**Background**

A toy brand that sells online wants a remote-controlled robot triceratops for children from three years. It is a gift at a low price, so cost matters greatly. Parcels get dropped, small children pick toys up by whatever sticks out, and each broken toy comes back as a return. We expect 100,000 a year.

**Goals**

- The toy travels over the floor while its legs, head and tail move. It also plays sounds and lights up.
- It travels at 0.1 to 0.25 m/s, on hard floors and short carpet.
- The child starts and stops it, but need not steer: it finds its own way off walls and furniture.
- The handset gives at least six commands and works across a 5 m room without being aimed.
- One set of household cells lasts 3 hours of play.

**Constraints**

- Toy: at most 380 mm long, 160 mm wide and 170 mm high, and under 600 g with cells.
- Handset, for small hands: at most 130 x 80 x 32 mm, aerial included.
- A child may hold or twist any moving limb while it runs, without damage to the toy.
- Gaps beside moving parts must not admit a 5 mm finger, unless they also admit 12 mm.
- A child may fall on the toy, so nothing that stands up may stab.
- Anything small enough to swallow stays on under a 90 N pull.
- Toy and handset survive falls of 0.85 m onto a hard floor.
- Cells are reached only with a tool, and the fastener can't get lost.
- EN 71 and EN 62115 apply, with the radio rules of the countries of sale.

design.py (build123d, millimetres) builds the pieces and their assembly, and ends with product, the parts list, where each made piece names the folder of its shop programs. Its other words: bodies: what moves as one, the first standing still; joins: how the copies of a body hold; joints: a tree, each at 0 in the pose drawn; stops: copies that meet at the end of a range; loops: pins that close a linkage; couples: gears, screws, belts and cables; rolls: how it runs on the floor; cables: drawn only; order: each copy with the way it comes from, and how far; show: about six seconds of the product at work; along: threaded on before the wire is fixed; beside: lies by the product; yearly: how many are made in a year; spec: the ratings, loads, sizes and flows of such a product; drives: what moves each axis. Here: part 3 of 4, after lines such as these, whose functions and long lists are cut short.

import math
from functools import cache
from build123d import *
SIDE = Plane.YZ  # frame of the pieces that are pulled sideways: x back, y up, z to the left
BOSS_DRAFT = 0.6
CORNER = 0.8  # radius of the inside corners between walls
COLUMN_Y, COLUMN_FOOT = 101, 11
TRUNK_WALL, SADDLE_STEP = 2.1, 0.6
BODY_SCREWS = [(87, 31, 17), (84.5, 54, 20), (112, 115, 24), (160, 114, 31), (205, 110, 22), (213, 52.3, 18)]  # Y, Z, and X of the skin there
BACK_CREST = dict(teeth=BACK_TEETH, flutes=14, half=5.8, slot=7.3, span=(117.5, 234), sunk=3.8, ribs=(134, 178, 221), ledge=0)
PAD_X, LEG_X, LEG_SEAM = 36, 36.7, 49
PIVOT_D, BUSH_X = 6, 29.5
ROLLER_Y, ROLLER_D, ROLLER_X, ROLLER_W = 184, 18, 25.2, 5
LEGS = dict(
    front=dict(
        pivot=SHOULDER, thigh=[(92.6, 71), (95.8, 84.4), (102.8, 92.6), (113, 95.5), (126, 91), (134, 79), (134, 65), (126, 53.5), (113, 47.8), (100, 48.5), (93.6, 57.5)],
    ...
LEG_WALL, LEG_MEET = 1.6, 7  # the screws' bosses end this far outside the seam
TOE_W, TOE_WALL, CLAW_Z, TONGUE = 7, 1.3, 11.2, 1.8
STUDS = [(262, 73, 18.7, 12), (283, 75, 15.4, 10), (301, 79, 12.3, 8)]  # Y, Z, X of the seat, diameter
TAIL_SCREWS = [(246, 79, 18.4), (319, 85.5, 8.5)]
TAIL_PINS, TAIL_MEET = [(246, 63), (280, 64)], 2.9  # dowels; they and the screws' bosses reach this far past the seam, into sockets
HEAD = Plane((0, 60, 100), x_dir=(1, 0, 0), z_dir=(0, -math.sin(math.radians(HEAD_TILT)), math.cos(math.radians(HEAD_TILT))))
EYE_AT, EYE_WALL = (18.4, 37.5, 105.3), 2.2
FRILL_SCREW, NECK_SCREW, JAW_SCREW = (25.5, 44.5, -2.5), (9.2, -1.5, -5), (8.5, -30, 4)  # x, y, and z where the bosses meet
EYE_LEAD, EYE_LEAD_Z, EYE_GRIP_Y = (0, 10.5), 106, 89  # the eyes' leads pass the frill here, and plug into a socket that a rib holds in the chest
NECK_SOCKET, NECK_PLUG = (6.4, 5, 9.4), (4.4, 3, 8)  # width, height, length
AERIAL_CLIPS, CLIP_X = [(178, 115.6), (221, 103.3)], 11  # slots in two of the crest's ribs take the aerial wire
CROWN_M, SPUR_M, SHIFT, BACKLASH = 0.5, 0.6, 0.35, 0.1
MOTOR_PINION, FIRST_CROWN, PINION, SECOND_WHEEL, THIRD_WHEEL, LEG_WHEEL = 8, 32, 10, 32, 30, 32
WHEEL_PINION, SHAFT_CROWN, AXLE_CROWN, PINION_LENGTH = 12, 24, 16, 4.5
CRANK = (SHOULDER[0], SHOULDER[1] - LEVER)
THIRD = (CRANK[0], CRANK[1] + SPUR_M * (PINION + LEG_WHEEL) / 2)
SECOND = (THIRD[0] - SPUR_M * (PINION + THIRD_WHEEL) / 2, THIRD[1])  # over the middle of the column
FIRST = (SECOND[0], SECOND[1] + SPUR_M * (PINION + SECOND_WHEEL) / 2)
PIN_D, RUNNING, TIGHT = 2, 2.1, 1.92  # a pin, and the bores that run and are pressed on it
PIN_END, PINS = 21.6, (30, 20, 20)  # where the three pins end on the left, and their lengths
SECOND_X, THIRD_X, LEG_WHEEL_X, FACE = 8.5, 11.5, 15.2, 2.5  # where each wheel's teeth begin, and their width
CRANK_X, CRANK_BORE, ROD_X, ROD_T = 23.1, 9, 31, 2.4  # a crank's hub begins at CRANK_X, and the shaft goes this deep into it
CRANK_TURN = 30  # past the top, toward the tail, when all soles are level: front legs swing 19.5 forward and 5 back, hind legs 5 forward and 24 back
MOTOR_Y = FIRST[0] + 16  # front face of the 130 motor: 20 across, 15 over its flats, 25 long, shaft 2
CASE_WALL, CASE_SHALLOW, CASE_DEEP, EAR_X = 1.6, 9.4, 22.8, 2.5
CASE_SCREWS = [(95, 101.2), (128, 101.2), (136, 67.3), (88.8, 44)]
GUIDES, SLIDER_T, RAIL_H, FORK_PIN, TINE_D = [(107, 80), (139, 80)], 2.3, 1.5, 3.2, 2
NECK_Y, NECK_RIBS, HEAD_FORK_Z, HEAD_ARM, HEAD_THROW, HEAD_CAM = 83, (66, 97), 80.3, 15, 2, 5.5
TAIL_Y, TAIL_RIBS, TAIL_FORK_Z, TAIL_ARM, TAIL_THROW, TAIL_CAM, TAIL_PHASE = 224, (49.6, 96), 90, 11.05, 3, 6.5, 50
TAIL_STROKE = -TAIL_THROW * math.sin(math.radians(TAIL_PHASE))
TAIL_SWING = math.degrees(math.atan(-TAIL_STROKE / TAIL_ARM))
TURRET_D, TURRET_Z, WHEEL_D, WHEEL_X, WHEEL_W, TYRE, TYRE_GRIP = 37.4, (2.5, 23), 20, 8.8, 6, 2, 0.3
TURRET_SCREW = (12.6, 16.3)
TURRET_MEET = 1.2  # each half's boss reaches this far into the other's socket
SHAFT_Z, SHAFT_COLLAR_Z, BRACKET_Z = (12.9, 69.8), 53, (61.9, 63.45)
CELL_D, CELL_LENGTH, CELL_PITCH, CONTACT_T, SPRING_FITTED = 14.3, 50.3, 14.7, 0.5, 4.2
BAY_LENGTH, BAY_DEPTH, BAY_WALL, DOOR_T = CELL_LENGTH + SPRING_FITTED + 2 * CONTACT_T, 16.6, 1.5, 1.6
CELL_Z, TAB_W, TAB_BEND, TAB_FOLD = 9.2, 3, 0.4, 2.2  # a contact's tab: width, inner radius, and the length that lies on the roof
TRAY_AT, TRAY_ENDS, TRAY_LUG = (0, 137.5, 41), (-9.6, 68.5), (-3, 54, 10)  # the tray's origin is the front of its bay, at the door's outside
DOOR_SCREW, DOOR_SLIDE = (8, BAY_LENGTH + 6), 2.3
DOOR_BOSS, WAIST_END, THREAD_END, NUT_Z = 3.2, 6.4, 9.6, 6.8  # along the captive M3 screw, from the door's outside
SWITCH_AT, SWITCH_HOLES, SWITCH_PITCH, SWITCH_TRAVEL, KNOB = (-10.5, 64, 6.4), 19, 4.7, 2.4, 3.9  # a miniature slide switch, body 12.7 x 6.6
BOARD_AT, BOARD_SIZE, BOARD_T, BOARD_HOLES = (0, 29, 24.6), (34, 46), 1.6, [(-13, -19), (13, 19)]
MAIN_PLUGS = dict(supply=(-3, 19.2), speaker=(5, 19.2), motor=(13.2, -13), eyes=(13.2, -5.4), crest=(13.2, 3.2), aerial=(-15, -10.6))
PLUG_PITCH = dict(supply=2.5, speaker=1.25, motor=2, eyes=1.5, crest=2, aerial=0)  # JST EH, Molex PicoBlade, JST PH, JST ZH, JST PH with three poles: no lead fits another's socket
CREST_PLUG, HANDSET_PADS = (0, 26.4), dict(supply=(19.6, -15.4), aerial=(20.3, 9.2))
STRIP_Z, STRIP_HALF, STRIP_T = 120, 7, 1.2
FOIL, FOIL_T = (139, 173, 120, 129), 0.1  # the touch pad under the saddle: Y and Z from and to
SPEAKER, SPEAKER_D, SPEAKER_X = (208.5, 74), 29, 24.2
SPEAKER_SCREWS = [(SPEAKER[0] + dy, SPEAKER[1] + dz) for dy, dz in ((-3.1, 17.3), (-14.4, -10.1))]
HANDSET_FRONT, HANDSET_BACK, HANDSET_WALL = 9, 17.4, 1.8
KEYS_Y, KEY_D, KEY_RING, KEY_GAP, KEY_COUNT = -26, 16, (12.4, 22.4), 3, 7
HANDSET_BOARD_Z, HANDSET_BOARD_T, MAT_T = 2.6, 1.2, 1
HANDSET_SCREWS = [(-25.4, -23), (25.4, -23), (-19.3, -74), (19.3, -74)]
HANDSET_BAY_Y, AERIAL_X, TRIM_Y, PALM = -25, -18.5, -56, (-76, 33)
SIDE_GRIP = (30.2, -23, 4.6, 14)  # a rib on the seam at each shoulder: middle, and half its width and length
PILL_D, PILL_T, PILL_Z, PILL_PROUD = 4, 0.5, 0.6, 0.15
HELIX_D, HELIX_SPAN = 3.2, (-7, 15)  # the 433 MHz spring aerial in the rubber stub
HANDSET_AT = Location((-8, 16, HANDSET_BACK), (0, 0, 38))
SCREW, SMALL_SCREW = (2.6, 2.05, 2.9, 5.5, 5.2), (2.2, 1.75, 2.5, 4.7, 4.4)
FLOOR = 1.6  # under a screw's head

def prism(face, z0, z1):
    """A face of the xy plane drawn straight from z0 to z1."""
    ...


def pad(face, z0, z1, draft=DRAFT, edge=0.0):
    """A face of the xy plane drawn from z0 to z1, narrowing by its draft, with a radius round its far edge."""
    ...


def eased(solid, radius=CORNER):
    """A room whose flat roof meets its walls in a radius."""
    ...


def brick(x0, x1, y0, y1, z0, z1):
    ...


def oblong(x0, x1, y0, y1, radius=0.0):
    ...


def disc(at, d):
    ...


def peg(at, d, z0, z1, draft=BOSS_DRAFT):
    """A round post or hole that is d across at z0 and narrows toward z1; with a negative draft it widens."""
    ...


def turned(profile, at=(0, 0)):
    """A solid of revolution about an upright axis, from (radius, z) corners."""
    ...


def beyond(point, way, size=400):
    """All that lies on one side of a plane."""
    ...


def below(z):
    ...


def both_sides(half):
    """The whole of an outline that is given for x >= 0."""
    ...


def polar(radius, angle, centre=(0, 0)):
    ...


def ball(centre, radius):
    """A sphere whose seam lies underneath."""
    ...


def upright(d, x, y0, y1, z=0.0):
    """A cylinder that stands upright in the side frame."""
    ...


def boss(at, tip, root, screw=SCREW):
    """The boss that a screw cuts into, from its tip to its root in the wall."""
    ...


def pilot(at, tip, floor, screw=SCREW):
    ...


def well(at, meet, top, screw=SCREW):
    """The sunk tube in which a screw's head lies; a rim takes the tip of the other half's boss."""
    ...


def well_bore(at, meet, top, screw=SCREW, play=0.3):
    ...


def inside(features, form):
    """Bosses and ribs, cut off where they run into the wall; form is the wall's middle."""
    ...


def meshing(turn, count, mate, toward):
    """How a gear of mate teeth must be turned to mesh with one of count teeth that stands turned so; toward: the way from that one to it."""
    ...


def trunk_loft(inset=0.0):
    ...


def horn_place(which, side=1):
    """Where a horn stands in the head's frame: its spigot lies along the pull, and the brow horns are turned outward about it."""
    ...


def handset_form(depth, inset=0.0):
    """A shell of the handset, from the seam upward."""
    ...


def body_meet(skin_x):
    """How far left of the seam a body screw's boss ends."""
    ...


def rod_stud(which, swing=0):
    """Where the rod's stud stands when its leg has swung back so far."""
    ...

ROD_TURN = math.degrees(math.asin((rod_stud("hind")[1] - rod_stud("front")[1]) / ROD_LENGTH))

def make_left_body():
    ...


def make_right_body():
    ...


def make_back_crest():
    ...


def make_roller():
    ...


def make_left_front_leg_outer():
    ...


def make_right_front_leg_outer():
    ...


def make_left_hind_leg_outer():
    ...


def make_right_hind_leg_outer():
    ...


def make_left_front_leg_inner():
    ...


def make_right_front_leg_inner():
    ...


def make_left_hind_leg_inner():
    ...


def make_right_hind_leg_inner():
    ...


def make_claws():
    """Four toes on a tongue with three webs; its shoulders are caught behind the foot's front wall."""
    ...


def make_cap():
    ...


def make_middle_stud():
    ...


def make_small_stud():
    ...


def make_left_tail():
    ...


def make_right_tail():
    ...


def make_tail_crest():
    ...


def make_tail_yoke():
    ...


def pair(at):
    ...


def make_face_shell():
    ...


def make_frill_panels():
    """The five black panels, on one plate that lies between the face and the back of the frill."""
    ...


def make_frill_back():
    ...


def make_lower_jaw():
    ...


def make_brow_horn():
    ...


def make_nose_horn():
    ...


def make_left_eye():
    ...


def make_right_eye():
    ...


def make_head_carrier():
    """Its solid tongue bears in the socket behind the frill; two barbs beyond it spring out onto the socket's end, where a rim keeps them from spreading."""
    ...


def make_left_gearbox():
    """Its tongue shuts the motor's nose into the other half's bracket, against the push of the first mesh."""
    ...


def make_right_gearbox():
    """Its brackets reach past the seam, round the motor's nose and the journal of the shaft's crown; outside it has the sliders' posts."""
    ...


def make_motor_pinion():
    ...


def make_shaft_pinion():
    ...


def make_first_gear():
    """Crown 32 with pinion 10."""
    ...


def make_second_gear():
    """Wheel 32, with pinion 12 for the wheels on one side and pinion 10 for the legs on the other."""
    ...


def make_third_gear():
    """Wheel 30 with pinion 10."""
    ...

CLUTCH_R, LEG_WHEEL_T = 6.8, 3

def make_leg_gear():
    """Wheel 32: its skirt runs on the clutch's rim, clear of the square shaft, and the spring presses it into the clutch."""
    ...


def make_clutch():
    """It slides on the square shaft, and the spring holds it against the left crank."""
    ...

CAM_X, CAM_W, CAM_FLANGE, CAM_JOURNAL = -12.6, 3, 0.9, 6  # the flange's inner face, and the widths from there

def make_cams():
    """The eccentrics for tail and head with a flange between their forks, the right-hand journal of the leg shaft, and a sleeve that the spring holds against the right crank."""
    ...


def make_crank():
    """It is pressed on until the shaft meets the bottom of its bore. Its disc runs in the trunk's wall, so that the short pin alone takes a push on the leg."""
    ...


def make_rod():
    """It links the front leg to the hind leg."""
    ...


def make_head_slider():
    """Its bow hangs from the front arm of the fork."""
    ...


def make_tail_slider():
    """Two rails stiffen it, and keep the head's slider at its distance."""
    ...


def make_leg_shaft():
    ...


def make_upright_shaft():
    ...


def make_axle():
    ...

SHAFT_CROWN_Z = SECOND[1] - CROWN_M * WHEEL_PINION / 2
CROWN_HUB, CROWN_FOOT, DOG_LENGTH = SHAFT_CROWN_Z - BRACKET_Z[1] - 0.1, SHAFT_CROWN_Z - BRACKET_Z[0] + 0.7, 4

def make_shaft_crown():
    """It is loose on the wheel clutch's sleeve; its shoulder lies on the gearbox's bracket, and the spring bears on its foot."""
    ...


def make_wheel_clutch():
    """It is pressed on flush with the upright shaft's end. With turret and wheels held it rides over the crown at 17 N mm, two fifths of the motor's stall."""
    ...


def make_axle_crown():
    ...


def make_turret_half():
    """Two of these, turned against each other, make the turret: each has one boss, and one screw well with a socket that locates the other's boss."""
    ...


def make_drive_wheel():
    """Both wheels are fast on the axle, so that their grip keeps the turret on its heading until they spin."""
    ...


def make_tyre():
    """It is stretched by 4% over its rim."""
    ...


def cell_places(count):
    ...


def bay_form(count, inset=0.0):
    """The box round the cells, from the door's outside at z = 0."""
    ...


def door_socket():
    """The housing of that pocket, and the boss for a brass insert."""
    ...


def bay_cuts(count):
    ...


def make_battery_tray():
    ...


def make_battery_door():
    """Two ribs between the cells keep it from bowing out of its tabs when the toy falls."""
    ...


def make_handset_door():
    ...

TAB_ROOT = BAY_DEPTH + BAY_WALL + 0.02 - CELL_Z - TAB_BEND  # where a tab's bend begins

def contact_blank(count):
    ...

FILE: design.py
def contact(count):
    """Its tabs go through the roof of the bay, and are folded down on it."""
    with BuildPart() as part:
        add(contact_blank(count).cut(beyond((0, TAB_ROOT, 0), (0, 1, 0))))
        for x in cell_places(count):
            with BuildSketch(Plane.YZ.offset(x)), Locations((TAB_ROOT, CONTACT_T + TAB_BEND)):
                Circle(TAB_BEND + CONTACT_T)
                Circle(TAB_BEND, mode=Mode.SUBTRACT)
                Rectangle(2, 2, align=(Align.MIN, Align.MAX), mode=Mode.INTERSECT)
                with Locations((TAB_BEND, 0)):
                    Rectangle(CONTACT_T, TAB_FOLD, align=Align.MIN)
            extrude(amount=TAB_W / 2, both=True)
    return part.part


def make_end_contact():
    return contact(1)


def make_bridge_contact():
    return contact(2)


def coil(outer, wire, length):
    with BuildPart() as spring:
        with BuildSketch():
            Circle(outer / 2)
            Circle(outer / 2 - wire, mode=Mode.SUBTRACT)
        extrude(amount=length)
    return spring.part


CELL_SPRING, CLUTCH_SPRING = (5.2, 0.45, SPRING_FITTED), (5.8, 0.6, LEG_WHEEL_X - CAM_X - CAM_JOURNAL)
WHEEL_SPRING = (4, 0.4, SHAFT_CROWN_Z - CROWN_FOOT - SHAFT_COLLAR_Z)


def make_cell_spring():
    return coil(*CELL_SPRING)


def make_clutch_spring():
    return coil(*CLUTCH_SPRING)


def make_wheel_spring():
    return coil(*WHEEL_SPRING)


def board(corners, holes, thickness):
    with BuildPart() as part:
        with BuildSketch():
            Polygon(*corners, align=None)
            for *at, d in holes:
                with Locations(tuple(at)):
                    Circle(d / 2, mode=Mode.SUBTRACT)
        extrude(amount=thickness)
    return part.part


def cut_corners(half, y0, y1, by):
    return both_sides([(half - by, y0), (half, y0 + by), (half, y1 - by), (half - by, y1)])


STRIP_Y = sum(BACK_CREST["ribs"][:2]) / 2
STRIP_STEP = BACK_CREST["ribs"][1] - STRIP_Y - 1.1
MAIN_BOARD = (cut_corners(BOARD_SIZE[0] / 2, -BOARD_SIZE[1] / 2, BOARD_SIZE[1] / 2, 1), [(*at, 2.8) for at in BOARD_HOLES], BOARD_T)
CREST_BOARD = (both_sides([(STRIP_HALF, -30), (STRIP_HALF, -STRIP_STEP), (9, -STRIP_STEP), (9, STRIP_STEP), (STRIP_HALF, STRIP_STEP), (STRIP_HALF, 30)]), [], STRIP_T)
HANDSET_BOARD_HOLES = [(-17.5, -22.5), (17.5, -22.5)]  # from the middle of the keys
HANDSET_BOARD = (both_sides([(20, -27), (22.5, -24.5), (22.5, 10), (11, 21)]), [(*at, 2.4) for at in HANDSET_BOARD_HOLES], HANDSET_BOARD_T)


def make_main_board():
    return board(*MAIN_BOARD)


def make_crest_board():
    return board(*CREST_BOARD)


def make_handset_board():
    return board(*HANDSET_BOARD)


# ---------------------------------------------------------------- handset

HANDSET_BAY = Location((0, HANDSET_BAY_Y, -HANDSET_BACK), (0, 0, 180))
MAT_Z = HANDSET_BOARD_Z + HANDSET_BOARD_T
AERIAL_Y = -3


def key_outlines(inset=0.0):
    """The round key and the seven about it, from their middle."""
    (inner, outer), faces = KEY_RING, [disc((0, 0), KEY_D - 2 * inset)]
    for k in range(KEY_COUNT):
        at = lambda r, side: polar(r, 90 + 360 * k / KEY_COUNT + side * (180 / KEY_COUNT - math.degrees(math.asin((KEY_GAP / 2 + inset) / r))))
        arcs = [Edge.make_three_point_arc(at(r, -way), at(r, 0), at(r, way)) for r, way in ((outer - inset, 1), (inner + inset, -1))]
        face = Face(Wire([arcs[0], Edge.make_line(arcs[0] @ 1, arcs[1] @ 0), arcs[1], Edge.make_line(arcs[1] @ 1, arcs[0] @ 0)]))
        faces.append(face.fillet_2d(max(1.4 - inset, 0.5), face.vertices()))
    return faces


def trim_outline(side, play=0.0):
    return Face(Wire([Edge.make_ellipse(13 + play, 6.2 + play, Plane((side * 29, TRIM_Y, 0)))]))


def aerial_notch():
    return [upright(6.2, AERIAL_X, AERIAL_Y - 6, AERIAL_Y + 6), upright(8.5, AERIAL_X, AERIAL_Y - 5, AERIAL_Y - 1.95)]


def handset_shell(depth, extras, side):
    """side: 1 for the front; -1 for the back, which is drawn upside down."""
    with BuildPart() as shell:
        add(handset_form(depth))
        add(upright(10, AERIAL_X, AERIAL_Y - 4, AERIAL_Y + 1.6))
        x, y, half, long = SIDE_GRIP
        add([prism(Face(Wire([Edge.make_ellipse(half, long, Plane((s * x, y, 0)))])), 0, 2.8) for s in (1, -1)])
        add(below(0), mode=Mode.SUBTRACT)
        room = handset_form(depth, HANDSET_WALL).solid()
        add((room if side > 0 else eased(room, HANDSET_WALL / 2)).cut(pad(oblong(AERIAL_X - 5.3, AERIAL_X + 5.3, AERIAL_Y - 2.25, 5), 30, -12, BOSS_DRAFT)), mode=Mode.SUBTRACT)
        add(inside(extras, handset_form(depth, HANDSET_WALL / 2)))
        add(aerial_notch(), mode=Mode.SUBTRACT)
        if side < 0:
            mirror(about=Plane.XY, mode=Mode.REPLACE)
    return shell.part


def make_handset_front():
    (palm_y, palm_d), centre = PALM, Location((0, KEYS_Y, 0))
    posts = [(x, KEYS_Y + y) for x, y in HANDSET_BOARD_HOLES]
    ring = peg((0, KEYS_Y), KEY_D + 6, MAT_Z + MAT_T, 9, -1).cut(peg((0, KEYS_Y), KEY_D + 3.4, MAT_Z, 10, 1))
    with BuildPart() as front:
        add(handset_shell(HANDSET_FRONT, [*(boss(at, 0, 12, SMALL_SCREW) for at in HANDSET_SCREWS), *(peg(at, 3.4, MAT_Z, 12, -BOSS_DRAFT) for at in posts), ring], 1))
        add(ball((0, palm_y, HANDSET_FRONT - 76), 78).cut(below(HANDSET_FRONT - 0.5), peg((0, palm_y), 200, 0, 20, 0).cut(peg((0, palm_y), palm_d, -1, 21, 0))))
        add(ball((0, palm_y, HANDSET_FRONT - 76), 78 - HANDSET_WALL) & peg((0, palm_y), palm_d - 2 * HANDSET_WALL, 6, 12, 0), mode=Mode.SUBTRACT)
        add(turned([(palm_d / 2 + dr, HANDSET_FRONT + dz) for dr, dz in ((0.4, -0.5), (1, 0.3), (-0.5, 0.3), (0, -0.5))], (0, palm_y)), mode=Mode.SUBTRACT)
        add([prism(key, 6, 12).moved(centre) for key in key_outlines(-0.3)], mode=Mode.SUBTRACT)
        add([prism(trim_outline(side, 0.05), 0.9, 12).cut(handset_form(HANDSET_FRONT, 0.7)) for side in (1, -1)], mode=Mode.SUBTRACT)
        add([pilot(at, 0, HANDSET_FRONT - 1.1, SMALL_SCREW) for at in HANDSET_SCREWS], mode=Mode.SUBTRACT)
        add([peg(at, 2.15, MAT_Z + 0.2, HANDSET_BOARD_Z - 1, 3) for at in posts])  # they locate the board, which the back's posts hold up
    return front.part


def handset_bay():
    """The box round the cells stands on the door's seat, and that on the floor, each with a radius at its foot."""
    seat = lambda grown: oblong(-17.5 - grown, 17.5 + grown, -9.6 - grown, DOOR_SCREW[1] + 14 + grown, 2 + grown)
    with BuildPart() as bay:
        add([prism(seat(1.5), 1, HANDSET_WALL), prism(seat(0), 1, 2 * DOOR_T), bay_form(2)])
        fillet([edge for step in bay.faces().filter_by(Plane.XY) for foot in step.inner_wires() for edge in foot.edges()], CORNER)
    return bay.part


def make_handset_back():
    with BuildPart() as back:
        add(handset_shell(HANDSET_BACK, [*(well(at, 0, 20, SMALL_SCREW) for at in HANDSET_SCREWS), peg((0, -8), 2.6, -HANDSET_BOARD_Z, 20, -BOSS_DRAFT)], -1))
        add([solid.moved(HANDSET_BAY) & handset_form(HANDSET_BACK, HANDSET_WALL / 2).mirror(Plane.XY) for solid in (handset_bay(), *door_socket())])
        add([peg((x, KEYS_Y + y), 3, 0, HANDSET_BOARD_Z) for x, y in ((0, -4), (-13, -22.5), (13, -22.5))])  # they carry the board
        add([cut.moved(HANDSET_BAY) for cut in bay_cuts(2)], mode=Mode.SUBTRACT)
        add([cut.mirror(Plane.XY) for at in HANDSET_SCREWS for cut in well_bore(at, 0, 20, SMALL_SCREW)], mode=Mode.SUBTRACT)
    return back.part


def key_pills():
    return [peg(at, PILL_D, PILL_Z, PILL_Z + PILL_T, 0) for at in KEY_PIPS]


def make_key_mat():
    """Eight keys on one sheet; a key's thin wall folds at about 2 N, and the carbon pill in its pip closes two pads on the board."""
    top = HANDSET_FRONT + 1.8 - MAT_Z
    with BuildPart() as mat:
        Cylinder(KEY_RING[1] + 0.7, MAT_T, align=(Align.CENTER, Align.CENTER, Align.MIN))
        for (z0, inset0), (z1, inset1), mode in (((0.5, 0), (top, 0.15), Mode.ADD), ((-1, 0.5), (top - 2, 0.63), Mode.SUBTRACT)):
            for foot, head in zip(key_outlines(inset0), key_outlines(inset1)):
                loft([foot.moved(Pos(0, 0, z0)), head.moved(Pos(0, 0, z1))], ruled=True, mode=mode)
        add([peg(at, PILL_D + 1.6, top - 1.5, PILL_Z + PILL_PROUD, 2) for at in KEY_PIPS])
        add(key_pills(), mode=Mode.SUBTRACT)
    return mat.part


KEY_PIPS = [(0, 0), *(polar(sum(KEY_RING) / 2, 90 + 360 * k / KEY_COUNT) for k in range(KEY_COUNT))]


def trim(side):
    with BuildPart() as part:
        add(prism(trim_outline(side), 0.95, 12) & handset_form(HANDSET_FRONT, -0.4))
        add(handset_form(HANDSET_FRONT, 0.65), mode=Mode.SUBTRACT)
    return part.part


def make_left_trim():
    return trim(-1)


def make_right_trim():
    return trim(1)


def aerial_core():
    """The bore for the spring aerial, which it grips toward the end."""
    return peg((0, 0), HELIX_D - 0.04, HELIX_SPAN[1], -25, -0.5)


@cache
def aerial_blank():
    with BuildPart() as aerial:
        with BuildSketch(Plane.XZ):
            with BuildLine():
                Polyline((0, 23), (0, -3.85), (4, -3.6), (4, -2.15), (2.95, -2.15), (2.95, 1.75), (3.8, 1.75), (3.4, 6), (2, 21.2))
                TangentArc((0, 23), (2, 21.2), tangent=(1, 0))
            make_face()
        revolve(axis=Axis.Z)
    return aerial.part


def make_aerial():
    with BuildPart() as aerial:
        add(aerial_blank())
        add(aerial_core(), mode=Mode.SUBTRACT)
    return aerial.part


# ---------------------------------------------------------------- bought parts

def tapping(d, length):
    with BuildPart() as screw:
        add(turned([(0, -length), (0.1 * d, -length), (d / 2, 0.8 * d - length), (d / 2, 0), (0.95 * d, 0), (0.95 * d, 0.48 * d), (0.64 * d, 0.83 * d), (0, 0.83 * d)]))
        add([brick(-a * d, a * d, -b * d, b * d, 0.35 * d, d) for a, b in ((0.5, 0.1), (0.1, 0.5))], mode=Mode.SUBTRACT)
    return screw.part


def make_screw():
    return tapping(2.6, 8)


def make_small_screw():
    return tapping(2.2, 6.5)


def make_short_small_screw():
    return tapping(2.2, 5)


def make_washer_screw():
    with BuildPart() as screw:
        add(tapping(2.6, 5.5))
        Cylinder(4.2, 0.6, align=(Align.CENTER, Align.CENTER, Align.MIN))
    return screw.part


def make_door_screw():
    with BuildPart() as screw:
        add(turned([(0, 0.15 - THREAD_END), (1.2, 0.15 - THREAD_END), (1.5, 0.45 - THREAD_END), (1.5, 0.15 - WAIST_END), (1.15, 0.15 - WAIST_END), (1.15, -1.55), (2.8, 0), (0, 0)]))
        add([brick(-a, a, -b, b, -0.9, 1) for a, b in ((1.4, 0.3), (0.3, 1.4))], mode=Mode.SUBTRACT)
    return screw.part


def make_door_insert():
    with BuildPart() as insert:
        Cylinder(2, 4, align=(Align.CENTER, Align.CENTER, Align.MAX))
        Hole(1.5)
    return insert.part


def gear_pin(length):
    with BuildPart() as pin:
        Cylinder(PIN_D / 2, length, align=(Align.CENTER, Align.CENTER, Align.MIN))
        chamfer(pin.edges().filter_by(GeomType.CIRCLE), 0.2)
    return pin.part


def make_long_gear_pin():
    return gear_pin(PINS[0])


def make_short_gear_pin():
    return gear_pin(PINS[1])


def make_motor():
    with BuildPart() as motor:
        with BuildSketch():
            Circle(10)
            Rectangle(15, 20, mode=Mode.INTERSECT)
        extrude(amount=-25)
        add([peg((0, 0), 6, 0, 1.6, 0), peg((0, 0), 10, -25, -27, 0)])
        add(peg((0, 0), PIN_D + 0.06, -24, 2, 0), mode=Mode.SUBTRACT)
    return motor.part


def make_motor_shaft():
    with BuildPart() as shaft:
        add(peg((0, 0), PIN_D, -23.9, 9.5, 0))
    return shaft.part


def make_cell():
    with BuildPart() as cell:
        r = CELL_D / 2
        add(turned([(0, 0), (r - 0.4, 0), (r, 0.5), (r, 48.6), (r - 0.4, 49.1), (2.55, 49.1), (2.55, CELL_LENGTH), (0, CELL_LENGTH)]))
    return cell.part


def make_led():
    with BuildPart() as led:
        add([peg((0, 0), 3.8, 0, 1, 0), peg((0, 0), 3, 1, 3.66, 0), Solid.make_sphere(1.5, Plane((0, 0, 3.66)), 0, 90)])
        add([brick(side * 1, side * 1.5, -0.25, 0.25, -4, 0) for side in (1, -1)])
    return led.part

def make_spring_aerial():
    return coil(HELIX_D, 0.4, HELIX_SPAN[1] - HELIX_SPAN[0])


def make_key_pill():
    with BuildPart() as pill:
        Cylinder(PILL_D / 2, PILL_T, align=(Align.CENTER, Align.CENTER, Align.MIN))
    return pill.part


def make_touch_foil():
    """Copper foil that is stuck under the saddle, 1.5 from the hand that strokes it."""
    with BuildPart() as foil:
        add(prism(oblong(*FOIL, 1), -40, -5) & trunk_loft(TRUNK_WALL).mirror(Plane.XY))
        add(trunk_loft(TRUNK_WALL + FOIL_T).mirror(Plane.XY), mode=Mode.SUBTRACT)
    return foil.part


def make_neck_socket():
    """Its mouth faces -y; a rib of the trunk lies between its two collars, and a slot keys the plug."""
    (width, height, length), (plug_w, plug_h, _) = NECK_SOCKET, NECK_PLUG
    with BuildPart() as socket_:
        add(brick(-width / 2, width / 2, 2.4 - length, 2.4, -height / 2, height / 2))
        add([brick(-width / 2 - 1, width / 2 + 1, y, y + 0.9, -height / 2 - 0.8, height / 2 + 0.8) for y in (-1.1, 1.5)])
        add([brick(-plug_w / 2, plug_w / 2, -length, 7.4 - length, -plug_h / 2, plug_h / 2), brick(-0.7, 0.7, -length, 7.4 - length, 0, height)], mode=Mode.SUBTRACT)
    return socket_.part


def make_neck_plug():
    """It is drawn from the bottom of its socket."""
    width, height, length = NECK_PLUG
    with BuildPart() as plug:
        add([brick(-width / 2 - 0.02, width / 2 + 0.02, -length, 0, -height / 2, height / 2), brick(-0.55, 0.55, -length, 0, 0, height / 2 + 0.7)])
    return plug.part


def make_speaker():
    """It faces +z."""
    with BuildPart() as speaker:
        r = SPEAKER_D / 2
        add(turned([(0, -7), (7, -7), (7, -3), (r - 3.5, -1), (r - 3.5, 0), (r, 0), (r, 2.1), (r - 1.5, 2.1), (4, 0), (0, 1)]))
    return speaker.part


def make_switch():
    """A slide switch on its flange; the knob points to -z."""
    x, y = (KNOB + SWITCH_TRAVEL) / 2, KNOB / 2 + 0.05
    with BuildPart() as switch:
        add([brick(-11.6, 11.6, -3.3, 3.3, 0, 0.5), brick(-6.35, 6.35, -3.3, 3.3, 0, 6.4), *(brick(k * SWITCH_PITCH - 0.4, k * SWITCH_PITCH + 0.4, -1, 1, 6, 10.4) for k in (-1, 0, 1))])
        add([*(peg((side * SWITCH_HOLES / 2, 0), 2.4, -1, 1, 0) for side in (1, -1)), brick(-x, x, -y, y, -1, 1), brick(-5, 5, -2.55, 2.55, 0.5, 2.6)], mode=Mode.SUBTRACT)
    return switch.part


def make_switch_knob():
    with BuildPart() as knob:
        add([brick(-KNOB / 2, KNOB / 2, -KNOB / 2, KNOB / 2, -8, 1), brick(-3.6, 3.6, -2.5, 2.5, 0.55, 2.55)])
    return knob.part


# ---------------------------------------------------------------- where everything stands

FLIP = Rot(0, 180, 0)
LEFT_RIGHT = (1, -1)
LEG_ORDER = [("front", 1), ("front", -1), ("hind", 1), ("hind", -1)]
TAIL_AT = Pos(0, TAIL_Y) * Rot(0, 0, TAIL_SWING) * Pos(0, -TAIL_Y) * SIDE.location
TURRET_AT = Pos(0, COLUMN_Y)
TRAY = Location(TRAY_AT)
THIRD_TURN = meshing(0, LEG_WHEEL, PINION, 90)
SECOND_TURN = meshing(THIRD_TURN, THIRD_WHEEL, PINION, 180)
FIRST_TURN = meshing(SECOND_TURN, SECOND_WHEEL, PINION, 90)
MOTOR_TURN = (FIRST_TURN * FIRST_CROWN + 180) / MOTOR_PINION
SHAFT_TURN = ((SECOND_TURN - 270) * WHEEL_PINION + 180) / SHAFT_CROWN
MOTOR_AT = Plane((0, MOTOR_Y, FIRST[1]), x_dir=(1, 0, 0), z_dir=(0, -1, 0)).location
AERIAL_AT = HANDSET_AT * Pos(AERIAL_X, AERIAL_Y) * Rot(-90, 0, 0)
PLUG_Y = EYE_GRIP_Y + 7.4 - NECK_SOCKET[2]
BAYS = [(TRAY, 3), (HANDSET_AT * HANDSET_BAY, 2)]


def flank(at, x, faces=1, turn=0, frame=SIDE.location):
    """A place in side view at this X, its z to the left (1) or to the right (-1)."""
    return frame * Pos(*at[:2], x) * Rot(0, 0, turn) * (FLIP if faces < 0 else Location())


def in_bay(bay, x, y, way=1):
    """A place on a cell's axis, its z along the bay."""
    return bay * Pos(x, y, CELL_Z) * Rot(-90 * way, 0, 0)


def contact_place(bay, x, rear):
    return in_bay(bay, x, BAY_LENGTH, -1) if rear else in_bay(bay, x, 0) * Rot(0, 0, 180)


def cell_ends():
    """Each cell's bay, place, minus end and direction; they lie head to tail."""
    return [(bay, x, *((CONTACT_T, 1), (BAY_LENGTH - CONTACT_T, -1))[k % 2]) for bay, count in BAYS for k, x in enumerate(cell_places(count))]


def eye_place(side):
    return flank(EYE_AT[1:], side * EYE_AT[0])


if __name__ == "__main__":
    claws, black_cap, short_gear_pin, cell, led = make_claws(), make_cap(), make_short_gear_pin(), make_cell(), make_led()
    screw, small_screw, short_small_screw = make_screw(), make_small_screw(), make_short_small_screw()
    washer_screw, door_screw, cell_spring = make_washer_screw(), make_door_screw(), make_cell_spring()
    end_contact, bridge_contact, middle_stud, small_stud = make_end_contact(), make_bridge_contact(), make_middle_stud(), make_small_stud()
    roller, crank, rod, turret_half, tyre, brow_horn = make_roller(), make_crank(), make_rod(), make_turret_half(), make_tyre(), make_brow_horn()
    drive_wheel, door_insert, key_pill, wheel_centre = make_drive_wheel(), make_door_insert(), make_key_pill(), (COLUMN_Y, WHEEL_D / 2)
    assembly = Compound(children=[
        SIDE.location * make_left_body(),  # Left body-1
        SIDE.location * make_right_body(),  # Right body-1
        Location() * make_back_crest(),  # Back crest-1
        *[flank((ROLLER_Y, ROLLER_D / 2), s * (ROLLER_X + ROLLER_W / 2)) * roller for s in LEFT_RIGHT],  # Roller
        flank((0, 0), LEG_SEAM) * make_left_front_leg_outer(),  # Left front leg outer-1
        flank((0, 0), LEG_SEAM) * make_left_front_leg_inner(),  # Left front leg inner-1
        flank((0, 0), -LEG_SEAM) * make_right_front_leg_outer(),  # Right front leg outer-1
        flank((0, 0), -LEG_SEAM) * make_right_front_leg_inner(),  # Right front leg inner-1
        flank((0, 0), LEG_SEAM) * make_left_hind_leg_outer(),  # Left hind leg outer-1
        flank((0, 0), LEG_SEAM) * make_left_hind_leg_inner(),  # Left hind leg inner-1
        flank((0, 0), -LEG_SEAM) * make_right_hind_leg_outer(),  # Right hind leg outer-1
        flank((0, 0), -LEG_SEAM) * make_right_hind_leg_inner(),  # Right hind leg inner-1
        *[Pos(s * LEGS[leg]["toe"][1], LEGS[leg]["toe"][0], CLAW_Z) * claws for leg, s in LEG_ORDER],  # Claws
        *[flank(LEGS[leg]["knee"], s * (LEGS[leg]["knee"][4] - 0.5), s) * black_cap for leg, s in LEG_ORDER],  # Cap
        TAIL_AT * make_left_tail(),  # Left tail-1
        TAIL_AT * make_right_tail(),  # Right tail-1
        TAIL_AT * SIDE.location.inverse() * make_tail_crest(),  # Tail crest-1
        TAIL_AT * make_tail_yoke(),  # Tail yoke-1
        *[flank(STUDS[0], s * (STUDS[0][2] - 1), s, frame=TAIL_AT) * black_cap for s in LEFT_RIGHT],  # Cap
        *[flank(STUDS[1], s * (STUDS[1][2] - 1), s, frame=TAIL_AT) * middle_stud for s in LEFT_RIGHT],  # Middle stud
        *[flank(STUDS[2], s * (STUDS[2][2] - 1), s, frame=TAIL_AT) * small_stud for s in LEFT_RIGHT],  # Small stud
        HEAD.location * make_face_shell(),  # Face shell-1
        HEAD.location * make_frill_panels(),  # Frill panels-1
        HEAD.location * make_frill_back(),  # Frill back-1
        HEAD.location * make_lower_jaw(),  # Lower jaw-1
        *[HEAD.location * horn_place("brow", s) * brow_horn for s in LEFT_RIGHT],  # Brow horn
        HEAD.location * horn_place("nose") * make_nose_horn(),  # Nose horn-1
        eye_place(1) * make_left_eye(),  # Left eye-1
        eye_place(-1) * make_right_eye(),  # Right eye-1
        *[flank(EYE_AT[1:], s * (EYE_AT[0] - 5.2), s) * led for s in LEFT_RIGHT],  # Eye LED
        SIDE.location * make_head_carrier(),  # Head carrier-1
        SIDE.location * make_left_gearbox(),  # Left gearbox-1
        SIDE.location * make_right_gearbox(),  # Right gearbox-1
        MOTOR_AT * make_motor(),  # Motor-1
        MOTOR_AT * make_motor_shaft(),  # Motor shaft-1
        MOTOR_AT * Pos(0, 0, 5) * Rot(0, 0, 180 - MOTOR_TURN) * make_motor_pinion(),  # Motor pinion-1
        flank(FIRST, PIN_END - PINS[0]) * make_long_gear_pin(),  # Long gear pin-1
        *[flank(at, PIN_END - PINS[1]) * short_gear_pin for at in (SECOND, THIRD)],  # Short gear pin
        flank(FIRST, -CROWN_M * MOTOR_PINION / 2, turn=FIRST_TURN) * make_first_gear(),  # First gear-1
        flank(SECOND, SECOND_X, turn=SECOND_TURN) * make_second_gear(),  # Second gear-1
        flank(THIRD, THIRD_X, turn=THIRD_TURN) * make_third_gear(),  # Third gear-1
        flank(CRANK, LEG_WHEEL_X) * make_leg_gear(),  # Leg gear-1
        flank(CRANK, LEG_WHEEL_X + LEG_WHEEL_T, turn=90 - CRANK_TURN) * make_clutch(),  # Clutch-1
        flank(CRANK, LEG_WHEEL_X, -1) * make_clutch_spring(),  # Clutch spring-1
        flank(CRANK, 0, turn=-CRANK_TURN) * make_leg_shaft(),  # Leg shaft-1
        flank(CRANK, CAM_X) * make_cams(),  # Cams-1
        *[flank(CRANK, s * CRANK_X, s, -CRANK_TURN) * crank for s in LEFT_RIGHT],  # Crank
        *[flank(rod_stud("front"), s * (ROD_X + ROD_T / 2), turn=ROD_TURN) * rod for s in LEFT_RIGHT],  # Rod
        flank((0, 0), -HEAD_ARM) * make_head_slider(),  # Head slider-1
        flank((0, 0), -TAIL_ARM) * make_tail_slider(),  # Tail slider-1
        TURRET_AT * Pos(0, 0, SHAFT_Z[0]) * make_upright_shaft(),  # Upright shaft-1
        TURRET_AT * Pos(0, 0, SHAFT_CROWN_Z) * Rot(0, 0, SHAFT_TURN) * make_shaft_crown(),  # Shaft crown-1
        TURRET_AT * Pos(0, 0, SHAFT_CROWN_Z) * Rot(0, 0, SHAFT_TURN) * make_wheel_clutch(),  # Wheel clutch-1
        TURRET_AT * Pos(0, 0, SHAFT_COLLAR_Z) * make_wheel_spring(),  # Wheel spring-1
        TURRET_AT * Pos(0, 0, SHAFT_Z[0] + PINION_LENGTH) * FLIP * make_shaft_pinion(),  # Shaft pinion-1
        *[flank((COLUMN_Y, 0), 0, s) * turret_half for s in LEFT_RIGHT],  # Turret half
        flank(wheel_centre, 0) * make_axle(),  # Axle-1
        flank(wheel_centre, -CROWN_M * PINION / 2, turn=90 + 180 / AXLE_CROWN) * make_axle_crown(),  # Axle crown-1
        *[flank(wheel_centre, s * WHEEL_X, s) * drive_wheel for s in LEFT_RIGHT],  # Drive wheel
        *[flank(wheel_centre, s * WHEEL_X, s) * tyre for s in LEFT_RIGHT],  # Tyre
        TRAY * make_battery_tray(),  # Battery tray-1
        TRAY * make_battery_door(),  # Battery door-1
        *[contact_place(BAYS[bay][0], x * CELL_PITCH, rear) * end_contact for bay, x, rear in ((0, -1, 0), (0, 1, 1), (1, -0.5, 0), (1, 0.5, 0))],  # End contact
        *[contact_place(BAYS[bay][0], x * CELL_PITCH, rear) * bridge_contact for bay, x, rear in ((0, 0.5, 0), (0, -0.5, 1), (1, 0, 1))],  # Bridge contact
        *[in_bay(*end) * cell_spring for end in cell_ends()],  # Cell spring
        *[in_bay(*end) * Pos(0, 0, SPRING_FITTED) * cell for end in cell_ends()],  # Cell
        TRAY * Pos(SWITCH_AT) * make_switch(),  # Switch-1
        TRAY * Pos(SWITCH_AT) * Pos(SWITCH_TRAVEL / 2, 0) * make_switch_knob(),  # Switch knob-1
        TRAY * Pos(BOARD_AT) * make_main_board(),  # Main board-1
        Pos(0, STRIP_Y, STRIP_Z) * make_crest_board(),  # Crest board-1
        flank(SPEAKER, SPEAKER_X) * make_speaker(),  # Speaker-1
        SIDE.location * make_touch_foil(),  # Touch foil-1
        Pos(0, EYE_GRIP_Y, EYE_LEAD_Z) * make_neck_socket(),  # Neck socket-1
        Pos(0, PLUG_Y, EYE_LEAD_Z) * make_neck_plug(),  # Neck plug-1
        HANDSET_AT * make_handset_front(),  # Handset front-1
        HANDSET_AT * make_handset_back(),  # Handset back-1
        HANDSET_AT * HANDSET_BAY * make_handset_door(),  # Handset door-1
        HANDSET_AT * Pos(0, KEYS_Y, MAT_Z) * make_key_mat(),  # Key mat-1
        *[HANDSET_AT * Pos(x, KEYS_Y + y, MAT_Z + PILL_Z) * key_pill for x, y in KEY_PIPS],  # Key pill
        HANDSET_AT * Pos(0, KEYS_Y, MAT_Z) * FLIP * make_handset_board(),  # Handset board-1
        HANDSET_AT * make_left_trim(),  # Left trim-1
        HANDSET_AT * make_right_trim(),  # Right trim-1
        AERIAL_AT * make_aerial(),  # Aerial-1
        AERIAL_AT * Pos(0, 0, HELIX_SPAN[0]) * make_spring_aerial(),  # Spring aerial-1
        *[flank(at, body_meet(at[2]) - FLOOR, -1) * screw for at in BODY_SCREWS],  # Body screw
        *[flank(at, s * (LEG_SEAM + LEG_MEET - FLOOR), -s) * screw for leg, s in LEG_ORDER for at in LEGS[leg]["screws"]],  # Leg screw
        *[flank(at, -TAIL_MEET - FLOOR, -1, frame=TAIL_AT) * screw for at in TAIL_SCREWS],  # Tail screw
        *[HEAD.location * Pos(x, y, z - FLOOR) * FLIP * screw for at in (FRILL_SCREW, NECK_SCREW, JAW_SCREW) for x, y, z in pair(at)],  # Head screw
        *[flank(at, -EAR_X, -1) * screw for at in CASE_SCREWS],  # Gearbox screw
        *[TRAY * Pos(BOARD_AT) * Pos(*at, BOARD_T) * screw for at in BOARD_HOLES],  # Board screw
        *[flank((COLUMN_Y - s * TURRET_SCREW[0], TURRET_SCREW[1]), s * (TURRET_MEET + FLOOR), s) * small_screw for s in LEFT_RIGHT],  # Turret screw
        *[HANDSET_AT * Pos(*at, -FLOOR) * FLIP * small_screw for at in HANDSET_SCREWS],  # Handset screw
        *[TRAY * Pos(SWITCH_AT) * Pos(s * SWITCH_HOLES / 2, 0, 0.5) * short_small_screw for s in LEFT_RIGHT],  # Switch screw
        *[flank(LEGS[leg]["pivot"], s * (BUSH_X - 0.25), -s) * washer_screw for leg, s in LEG_ORDER],  # Pivot screw
        *[flank(rod_stud(leg), s * (ROD_X - 0.25), -s) * washer_screw for leg, s in LEG_ORDER],  # Rod screw
        *[flank((ROLLER_Y, ROLLER_D / 2), s * (ROLLER_X - 0.3), -s) * washer_screw for s in LEFT_RIGHT],  # Roller screw
        *[flank(at, -HEAD_ARM - SLIDER_T / 2 - 0.3, -1) * washer_screw for at in GUIDES],  # Slider screw
        *[flank(at, SPEAKER_X, -1) * washer_screw for at in SPEAKER_SCREWS],  # Speaker screw
        *[bay * Pos(*DOOR_SCREW, NUT_Z) * FLIP * door_insert for bay, _ in BAYS],  # Door insert
        *[bay * Pos(*DOOR_SCREW, 0.15) * FLIP * door_screw for bay, _ in BAYS],  # Door screw
    ])


# ---------------------------------------------------------------- product

WHITE, BLACK, BLUE, IVORY = "white plastic", "black plastic", "#1535d6 plastic", "ivory plastic"
MADE = {
    ("ABS", WHITE): ["Left body", "Right body", "Left tail", "Right tail", "Face shell", "Frill back", "Lower jaw", "Battery tray", "Battery door",
                     *(f"{side} {leg} leg {shell}" for side in ("Left", "Right") for leg in LEGS for shell in ("outer", "inner"))],
    ("ABS", BLACK): ["Claws", "Cap", "Middle stud", "Small stud", "Frill panels", "Left gearbox", "Right gearbox", "Turret half", "Handset front", "Handset back", "Handset door"],
    ("ABS", "light grey plastic"): ["Left trim", "Right trim"],
    ("PC", "#3a0808 plastic"): ["Left eye", "Right eye"],
    ("PVC", BLUE): ["Back crest", "Tail crest", "Brow horn", "Nose horn"],  # soft, since a child may fall on them
    ("TPE", "black rubber"): ["Tyre", "Aerial"],
    ("PP", BLACK): ["Drive wheel", "Roller"],
    ("silicone", "#dfe5df rubber"): ["Key mat"],
    ("acetal (POM)", IVORY): ["First gear", "Third gear", "Shaft crown", "Axle crown", "Clutch", "Cams", "Crank", "Head carrier", "Tail yoke"],
    ("PA6", IVORY): ["Motor pinion", "Second gear", "Leg gear", "Wheel clutch", "Shaft pinion", "Rod", "Head slider", "Tail slider"],
    ("mild steel S235", "zinc steel"): ["Leg shaft"],
    ("cold-heading steel C10C", "zinc steel"): ["Upright shaft", "Axle"],
    ("steel DC01", "nickel steel"): ["End contact", "Bridge contact"],
    ("spring steel", "nickel steel"): ["Cell spring", "Clutch spring", "Wheel spring"],
    ("FR4", "green"): ["Main board", "Crest board", "Handset board"],
}
MOTOR = "brushed DC motor, 130 size, 4.5 V, 1 mN m at 7000 rpm, with 100 nF suppression capacitor"
SWITCH = "miniature slide switch 12.7 x 6.6 with mounting ears and 8 mm knob, 30 V 3 A"


def own_screw(name, length):
    return {"bought": name, "material": "steel", "finish": "zinc steel", "threads": [{"male": True, "d": 2.6, "pitch": -1.17, "from": [0, 0, 0], "to": [0, 0, -length]}]}


PIECES = {name: {"folder": name.lower().replace(" ", "_"), "material": material, "finish": finish} | ({"set": True} if name.endswith("contact") else {})
          for (material, finish), names in MADE.items() for name in names} | {
    "Motor": {"bought": MOTOR, "material": "steel", "finish": "zinc steel", "grams": 16},
    "Motor shaft": {"bought": MOTOR, "material": "steel", "finish": "steel", "grams": 0.8},
    "Switch": {"bought": SWITCH, "material": "steel", "finish": "zinc steel", "grams": 2},
    "Switch knob": {"bought": SWITCH, "material": "PA6", "finish": BLACK, "grams": 0.1},
    "Speaker": {"bought": "loudspeaker 29 mm, 8 ohm 0.5 W", "material": "ABS", "finish": BLACK, "grams": 7},
    "Eye LED": {"bought": "LED 3", "finish": "red plastic"},
    "Cell": {"bought": "CELL AA", "grams": 23},
    "Long gear pin": {"bought": f"ISO2338 {PIN_D}x{PINS[0]}"},
    "Short gear pin": {"bought": f"ISO2338 {PIN_D}x{PINS[1]}"},
    "Switch screw": {"bought": "TAPPING 2.2x5"},
    "Door screw": {"bought": "captive countersunk screw M3 x 9.5 with waisted shank", "material": "steel", "finish": "zinc steel",
                   "threads": [{"male": True, "d": 3, "pitch": 0.5, "from": [0, 0, 0.15 - WAIST_END], "to": [0, 0, 0.15 - THREAD_END]}]},
    "Door insert": {"bought": "INSERT M3x4"},
    "Key pill": {"bought": f"conductive carbon pill {PILL_D} x {PILL_T}", "material": "silicone", "finish": "black rubber", "grams": 0.01},
    "Spring aerial": {"bought": "helical spring antenna 433 MHz 50 ohm, 3.2 x 22", "material": "phosphor bronze", "finish": "brass", "grams": 0.4},
    "Touch foil": {"bought": "self-adhesive copper foil", "material": "copper", "finish": "copper", "grams": 0.3},
    "Neck socket": {"bought": "keyed panel socket, 2 poles at 2 mm, 2 A", "material": "PA6", "finish": WHITE, "grams": 0.3},
    "Neck plug": {"bought": "keyed plug, 2 poles at 2 mm, 2 A", "material": "PA6", "finish": WHITE, "grams": 0.1},
    **{f"{use} screw": {"bought": "TAPPING 2.6x8"} for use in ("Body", "Leg", "Tail", "Head", "Gearbox", "Board")},
    **{f"{use} screw": {"bought": "TAPPING 2.2x6.5"} for use in ("Turret", "Handset")},
    **{f"{use} screw": own_screw("washer-head tapping screw 2.6 x 5.5", 5.5) for use in ("Pivot", "Rod", "Roller", "Slider", "Speaker")},
}


def copies(name, *numbers):
    return [f"{name}-{n}" for n in numbers]


def put(names, way=None, travel=30):
    return {"put": [names] if isinstance(names, str) else names} | ({"from": list(way), "travel": travel} if way else {})


def hinge(name, at, axis, on="frame", **more):
    return {"name": name, "type": "hinge", "on": on, "moves": name, "at": list(at), "axis": list(axis), **more}


LEFT, RIGHT, UP, DOWN, BACK = (1, 0, 0), (-1, 0, 0), (0, 0, 1), (0, 0, -1), (0, 1, 0)
PULL, AGAINST = tuple(HEAD.z_dir), tuple(-HEAD.z_dir)
TAIL_LEFT, TAIL_RIGHT = (*polar(1, TAIL_SWING), 0), (*polar(-1, TAIL_SWING), 0)
SIDES = {1: "left", -1: "right"}
PILLS = copies("Key pill", *range(1, len(KEY_PIPS) + 1))
LEG_NAMES = [f"{SIDES[s]} {leg} leg" for leg, s in LEG_ORDER]


def leg_copies(k):
    name = LEG_NAMES[k].capitalize()
    return [f"{name} inner-1", f"Claws-{k + 1}", f"{name} outer-1", f"Cap-{k + 1}", *copies("Leg screw", *range(3 * k + 1, 3 * k + 4))]


def leg_steps(k):
    (inner, claws_, outer, cap_, *screws), s = leg_copies(k), LEG_ORDER[k][1]
    return {"group": LEG_NAMES[k], "steps": [put(inner), put(claws_, (s, 0, 0)), put(outer, (s, 0, 0)), put(screws, (-s, 0, 0), 35), put(cap_, (s, 0, 0))]}


def side_steps(s):
    """A half of the trunk with its legs, rod and roller."""
    n, out, inward = 1 if s > 0 else 2, (s, 0, 0), (-s, 0, 0)
    return [put(f"{SIDES[s].capitalize()} body-1"), put(f"@{SIDES[s]} front leg", out), put(f"Pivot screw-{n}", inward, 50), put(f"@{SIDES[s]} hind leg", out), put(f"Pivot screw-{n + 2}", inward, 50),
            put(f"Rod-{n}", inward, 50), put(copies("Rod screw", n, n + 2), inward, 50), put(f"Roller-{n}", inward), put(f"Roller screw-{n}", inward)]


def door_step(name, bay):
    way = lambda *v: list((bay * Pos(*v)).position - bay.position)
    return {"put": [name], "path": [way(0, DOOR_SLIDE, 0), way(0, 0, -15)]}


def sprung(contact_, spring, way):
    return {"group": f"contact with {spring}", "steps": [put(contact_), put(spring, way, 10)]}


HANDSET_UP = tuple((HANDSET_AT * Pos(0, 1, 0)).position - HANDSET_AT.position)
HANDSET_DOWN = tuple(-v for v in HANDSET_UP)
CRANK_RPM = 7000 * MOTOR_PINION * PINION**3 / (FIRST_CROWN * SECOND_WHEEL * THIRD_WHEEL * LEG_WHEEL)


def lead(colour, *points, d=0.9):
    """A stranded wire through points; those on the head are given as ("head", x, y, z)."""
    spots = [Vector(tuple(p)[-3:]) for p in points]
    legs = [(b - a).normalized() for a, b in zip(spots, spots[1:])]
    ways = [a + b for a, b in zip(legs[:1] + legs, legs + legs[-1:])]
    return {"d": d, "finish": f"{colour} plastic", "through": [["head" if len(tuple(p)) > 3 else "frame", list(spot), list(way.normalized())] for p, spot, way in zip(points, spots, ways)]}


def on(place, *point):
    return (place * Pos(*point)).position


def socket(name, dx, dy, high=6):
    """Where a wire enters its plug on the main board, so many half pitches from the middle, and a point straight above."""
    half = PLUG_PITCH[name] / 2
    return [on(TRAY * Pos(BOARD_AT) * Pos(MAIN_PLUGS[name]), dx * half, dy * half, BOARD_T + high + z) for z in (0, 2)]


def tab(bay, x, rear):
    return on(bay, x * CELL_PITCH, BAY_LENGTH - TAB_FOLD if rear else TAB_FOLD, BAY_DEPTH + BAY_WALL + CONTACT_T + 0.4)


def eye_lead(colour, s):
    """From the main board to the socket in the chest, from the plug to the left eye, and on to the right one."""
    x, y, z = EYE_AT[0] - 8.8, EYE_AT[1] + 1.25 * s, EYE_AT[2]
    hole = [("head", *on(HEAD.location, 0.7 * s, EYE_LEAD[1], h)) for h in (-1, 3)]
    return [lead(colour, *socket("eyes", 0, -s), (13 + s, 158, 92), (9 + s, 146, 107.5), (3 + s, 112, 107.5), *((s, EYE_GRIP_Y + d, EYE_LEAD_Z) for d in (8, 2.4)), d=0.8),
            lead(colour, *((s, PLUG_Y - NECK_PLUG[2] - d, EYE_LEAD_Z) for d in (0, 3)), *hole, ("head", 5 + s, 60, 111), ("head", 5 + s, 50, 110.5), ("head", 5 + s, 43, z + 2), ("head", x, y, z), d=0.8),
            lead(colour, ("head", x, y, z), ("head", 0, y, z - 1.5), ("head", -x, y, z), d=0.8)]


def handset_lead(colour, s, *over_bay):
    """From a cell's contact down the side of the bay and back to its plug: long enough to lay the shells open."""
    x, y = -HANDSET_PADS["supply"][0], KEYS_Y + HANDSET_PADS["supply"][1] - s
    loop = [(-18.4, -34 + s, 0.6), (-21.5, -33.5 + s, -6), (-21.5, -40, -12 - s / 2), (-21.5, -60, -12 - s / 2), (-20.5, -65 - s, -9.5), (x, -60, -7.2 + s / 2), (x, y - 4, -7.6 + s / 2), (x, y, -5.4), (x, y, HANDSET_BOARD_Z - 6)]
    return lead(colour, tab(BAYS[1][0], s / 2, False), *(on(HANDSET_AT, *p) for p in (*over_bay, *loop)), d=0.8)


SWITCH_PINS = [on(TRAY * Pos(SWITCH_AT), x, 0, 10.1) for x in (0, SWITCH_PITCH)]
FOIL_JOINT = (-25, 144, 124.5)
CABLES = [
    lead("red", tab(TRAY, 1, True), (12, 196, 63), (0, 204, 64), (-8.5, 204, 63.5), SWITCH_PINS[0]),
    lead("red", SWITCH_PINS[1], (-5.7, 200, 63), (-5, 195, 74), (-4, 189, 78), *socket("supply", -1, 0)[::-1]),
    lead("black", tab(TRAY, -1, False), (-19, 142, 62), (-20, 165, 63), (-19.5, 188, 64), (-13, 193, 69), (-4, 193, 73), (-1.6, 189.5, 77.5), *socket("supply", 1, 0)[::-1]),
    *(lead(colour, (0.8 * s, MOTOR_Y + 25.4, FIRST[1] - 7.5), (0.8 * s, 148, FIRST[1] - 7.5), (5, 153 - s, 79), (11, 153.5 - s, 78), *socket("motor", 0, -s)[::-1]) for colour, s in (("red", 1), ("black", -1))),
    *(lead(colour, (SPEAKER_X - 2.6, SPEAKER[0] - 9, SPEAKER[1] + 1.5 * s), (12.5, 199, 77 + s), (6 + s, 189.5, 79), *socket("speaker", s, 0)[::-1]) for colour, s in (("yellow", 1), ("blue", -1))),
    *eye_lead("red", 1), *eye_lead("black", -1),
    *(lead(colour, *socket("crest", 0, 2 * s - 1), (12.5, 173 + 2 * s, 94), (5 + s, 191 + 2 * s, 112), (-s, 193.5 + s, 119), (-s, 190, STRIP_Z + 2.7), (-s, STRIP_Y + CREST_PLUG[1] + 2.8, STRIP_Z + 2.7), d=0.8)
      for colour, s in (("black", -0.5), ("red", 0.5))),  # black joins pole 1 of both plugs, red pole 2
    lead("white", *socket("crest", 0, 2), (8, 170, 88), (-4, 152, 104), (-19, 146, 119), FOIL_JOINT, d=0.8),
    lead("white", socket("aerial", 0, 0, 0)[0], (-13.5, 156.3, 70.3), (-5, 158, 71.2), (-4, 161, 84), (-7, 167, 106), *((-CLIP_X, AERIAL_CLIPS[0][0] + d, AERIAL_CLIPS[0][1]) for d in (-3, 3, 29)),
         *((-CLIP_X, AERIAL_CLIPS[1][0] + d, AERIAL_CLIPS[1][1]) for d in (-3, 3)), d=0.8),  # the aerial: its far end is free
    handset_lead("red", 1, (-13, -30, 1.6)), handset_lead("black", -1, (5.5, -32, 1.6), (-3, -35.5, 1.4), (-14, -35.5, 1.4)),
    lead("white", on(HANDSET_AT, -HANDSET_PADS["aerial"][0], KEYS_Y + HANDSET_PADS["aerial"][1], HANDSET_BOARD_Z - 0.5), on(HANDSET_AT, -20.2, -13.5, 0.2), on(AERIAL_AT, -1.4, 0, HELIX_SPAN[0]), d=0.8),
]

product = {
    "name": "Remote-controlled robot triceratops toy",
    "yearly": 100000,
    "pieces": PIECES,
    "bodies": {
        "frame": ["Left body-1", "Right body-1"],
        # the leg gear and the shaft's crown are loose on their shafts, and turn with them only until their clutches slip
        "crank": ["Leg shaft-1", "Leg gear-1", "Clutch-1", "Clutch spring-1", "Cams-1", "Crank-1", "Crank-2"],
        "third gear": ["Third gear-1"], "second gear": ["Second gear-1"], "first gear": ["First gear-1"],
        "motor": ["Motor shaft-1", "Motor pinion-1"],
        "upright shaft": ["Upright shaft-1", "Shaft crown-1", "Wheel clutch-1", "Wheel spring-1", "Shaft pinion-1"],
        "turret": [*copies("Turret half", 1, 2), *copies("Turret screw", 1, 2)],
        "drive wheel": ["Axle-1", "Axle crown-1", *copies("Drive wheel", 1, 2), *copies("Tyre", 1, 2)],
        "left roller": ["Roller-1"], "right roller": ["Roller-2"],
        **{name: [*leg_copies(k), f"Pivot screw-{k + 1}", f"Rod screw-{k + 1}"] for k, name in enumerate(LEG_NAMES)},
        "left rod": ["Rod-1"], "right rod": ["Rod-2"],
        "head slider": ["Head slider-1"], "tail slider": ["Tail slider-1"],
        "head": ["Face shell-1", "Frill panels-1", "Frill back-1", "Lower jaw-1", "Nose horn-1", "Left eye-1", "Right eye-1", "Head carrier-1",
                 *copies("Brow horn", 1, 2), *copies("Eye LED", 1, 2), *copies("Head screw", *range(1, 7))],
        "tail": ["Left tail-1", "Right tail-1", "Tail crest-1", "Tail yoke-1", *copies("Cap", 5, 6), *copies("Middle stud", 1, 2), *copies("Small stud", 1, 2), *copies("Tail screw", 1, 2)],
        "switch": ["Switch knob-1"],
    },
    "joins": [
        *([name, "Leg shaft-1", "press"] for name in copies("Crank", 1, 2)),
        ["Motor pinion-1", "Motor shaft-1", "press"], ["Wheel clutch-1", "Upright shaft-1", "press"], ["Shaft pinion-1", "Upright shaft-1", "press"],
        *([name, "Axle-1", "press"] for name in ("Axle crown-1", *copies("Drive wheel", 1, 2))),
        *([f"Tyre-{n}", f"Drive wheel-{n}", "press"] for n in (1, 2)),  # stretched over their rims
        *([f"Cap-{k + 1}", leg_copies(k)[2], "glue"] for k in range(4)),
        *([stud, f"{side} tail-1", "glue"] for n, side in ((1, "Left"), (2, "Right")) for stud in (f"Cap-{n + 4}", f"Middle stud-{n}", f"Small stud-{n}")),
        *([name, "Face shell-1", "glue"] for name in ("Brow horn-1", "Brow horn-2", "Nose horn-1", "Left eye-1", "Right eye-1")),
        ["Eye LED-1", "Left eye-1", "glue"], ["Eye LED-2", "Right eye-1", "glue"], ["Head carrier-1", "Frill back-1", "snap"],
        *([name, "Battery tray-1", "stake"] for name in copies("End contact", 1, 2) + copies("Bridge contact", 1, 2)),
        *([name, "Handset back-1", "stake"] for name in ("End contact-3", "End contact-4", "Bridge contact-3")),
        *([f"Cell spring-{n + 1}", name, "solder"] for n, name in enumerate(("End contact-1", "Bridge contact-2", "Bridge contact-1", "End contact-3", "Bridge contact-3"))),
        ["Left trim-1", "Handset front-1", "glue"], ["Right trim-1", "Handset front-1", "glue"],
        ["Touch foil-1", "Right body-1", "glue"], ["Neck plug-1", "Neck socket-1", "press"], ["Spring aerial-1", "Aerial-1", "press"],
        ["Door insert-1", "Battery tray-1", "press"], ["Door insert-2", "Handset back-1", "press"],
        *(["Key mat-1", pill, "overmould"] for pill in PILLS),
    ],
    "joints": [
        hinge("crank", (0, *CRANK), LEFT),
        hinge("third gear", (THIRD_X, *THIRD), LEFT), hinge("second gear", (SECOND_X, *SECOND), LEFT), hinge("first gear", (0, *FIRST), LEFT),
        hinge("motor", (0, MOTOR_Y, FIRST[1]), BACK),
        hinge("upright shaft", (0, COLUMN_Y, 43), UP),
        hinge("turret", (0, COLUMN_Y, 31), UP),
        hinge("drive wheel", (0, COLUMN_Y, WHEEL_D / 2), LEFT, "turret"),
        *(hinge(f"{side} roller", (s * ROLLER_X, ROLLER_Y, ROLLER_D / 2), LEFT) for s, side in SIDES.items()),
        *(hinge(name, (s * PAD_X, *LEGS[leg]["pivot"]), LEFT) for name, (leg, s) in zip(LEG_NAMES, LEG_ORDER)),
        *(hinge(f"{side} rod", (s * ROD_X, *rod_stud("front")), LEFT, f"{side} front leg") for s, side in SIDES.items()),
        hinge("head slider", (-HEAD_ARM, *GUIDES[0]), BACK, type="slide", range=[-HEAD_THROW, HEAD_THROW]),
        hinge("tail slider", (-TAIL_ARM, *GUIDES[1]), BACK, type="slide", range=[-TAIL_THROW - TAIL_STROKE, TAIL_THROW - TAIL_STROKE]),
        hinge("head", (0, NECK_Y, HEAD_FORK_Z), UP), hinge("tail", (0, TAIL_Y, TAIL_FORK_Z), UP),
        hinge("switch", (TRAY * Pos(SWITCH_AT)).position, LEFT, type="slide", range=[-SWITCH_TRAVEL, 0], holds_by=["Switch knob-1", "Switch-1"]),
    ],
    "stops": [{"joint": "switch", "at": at, "between": ["Switch knob-1", "Switch-1"]} for at in (-SWITCH_TRAVEL, 0)],
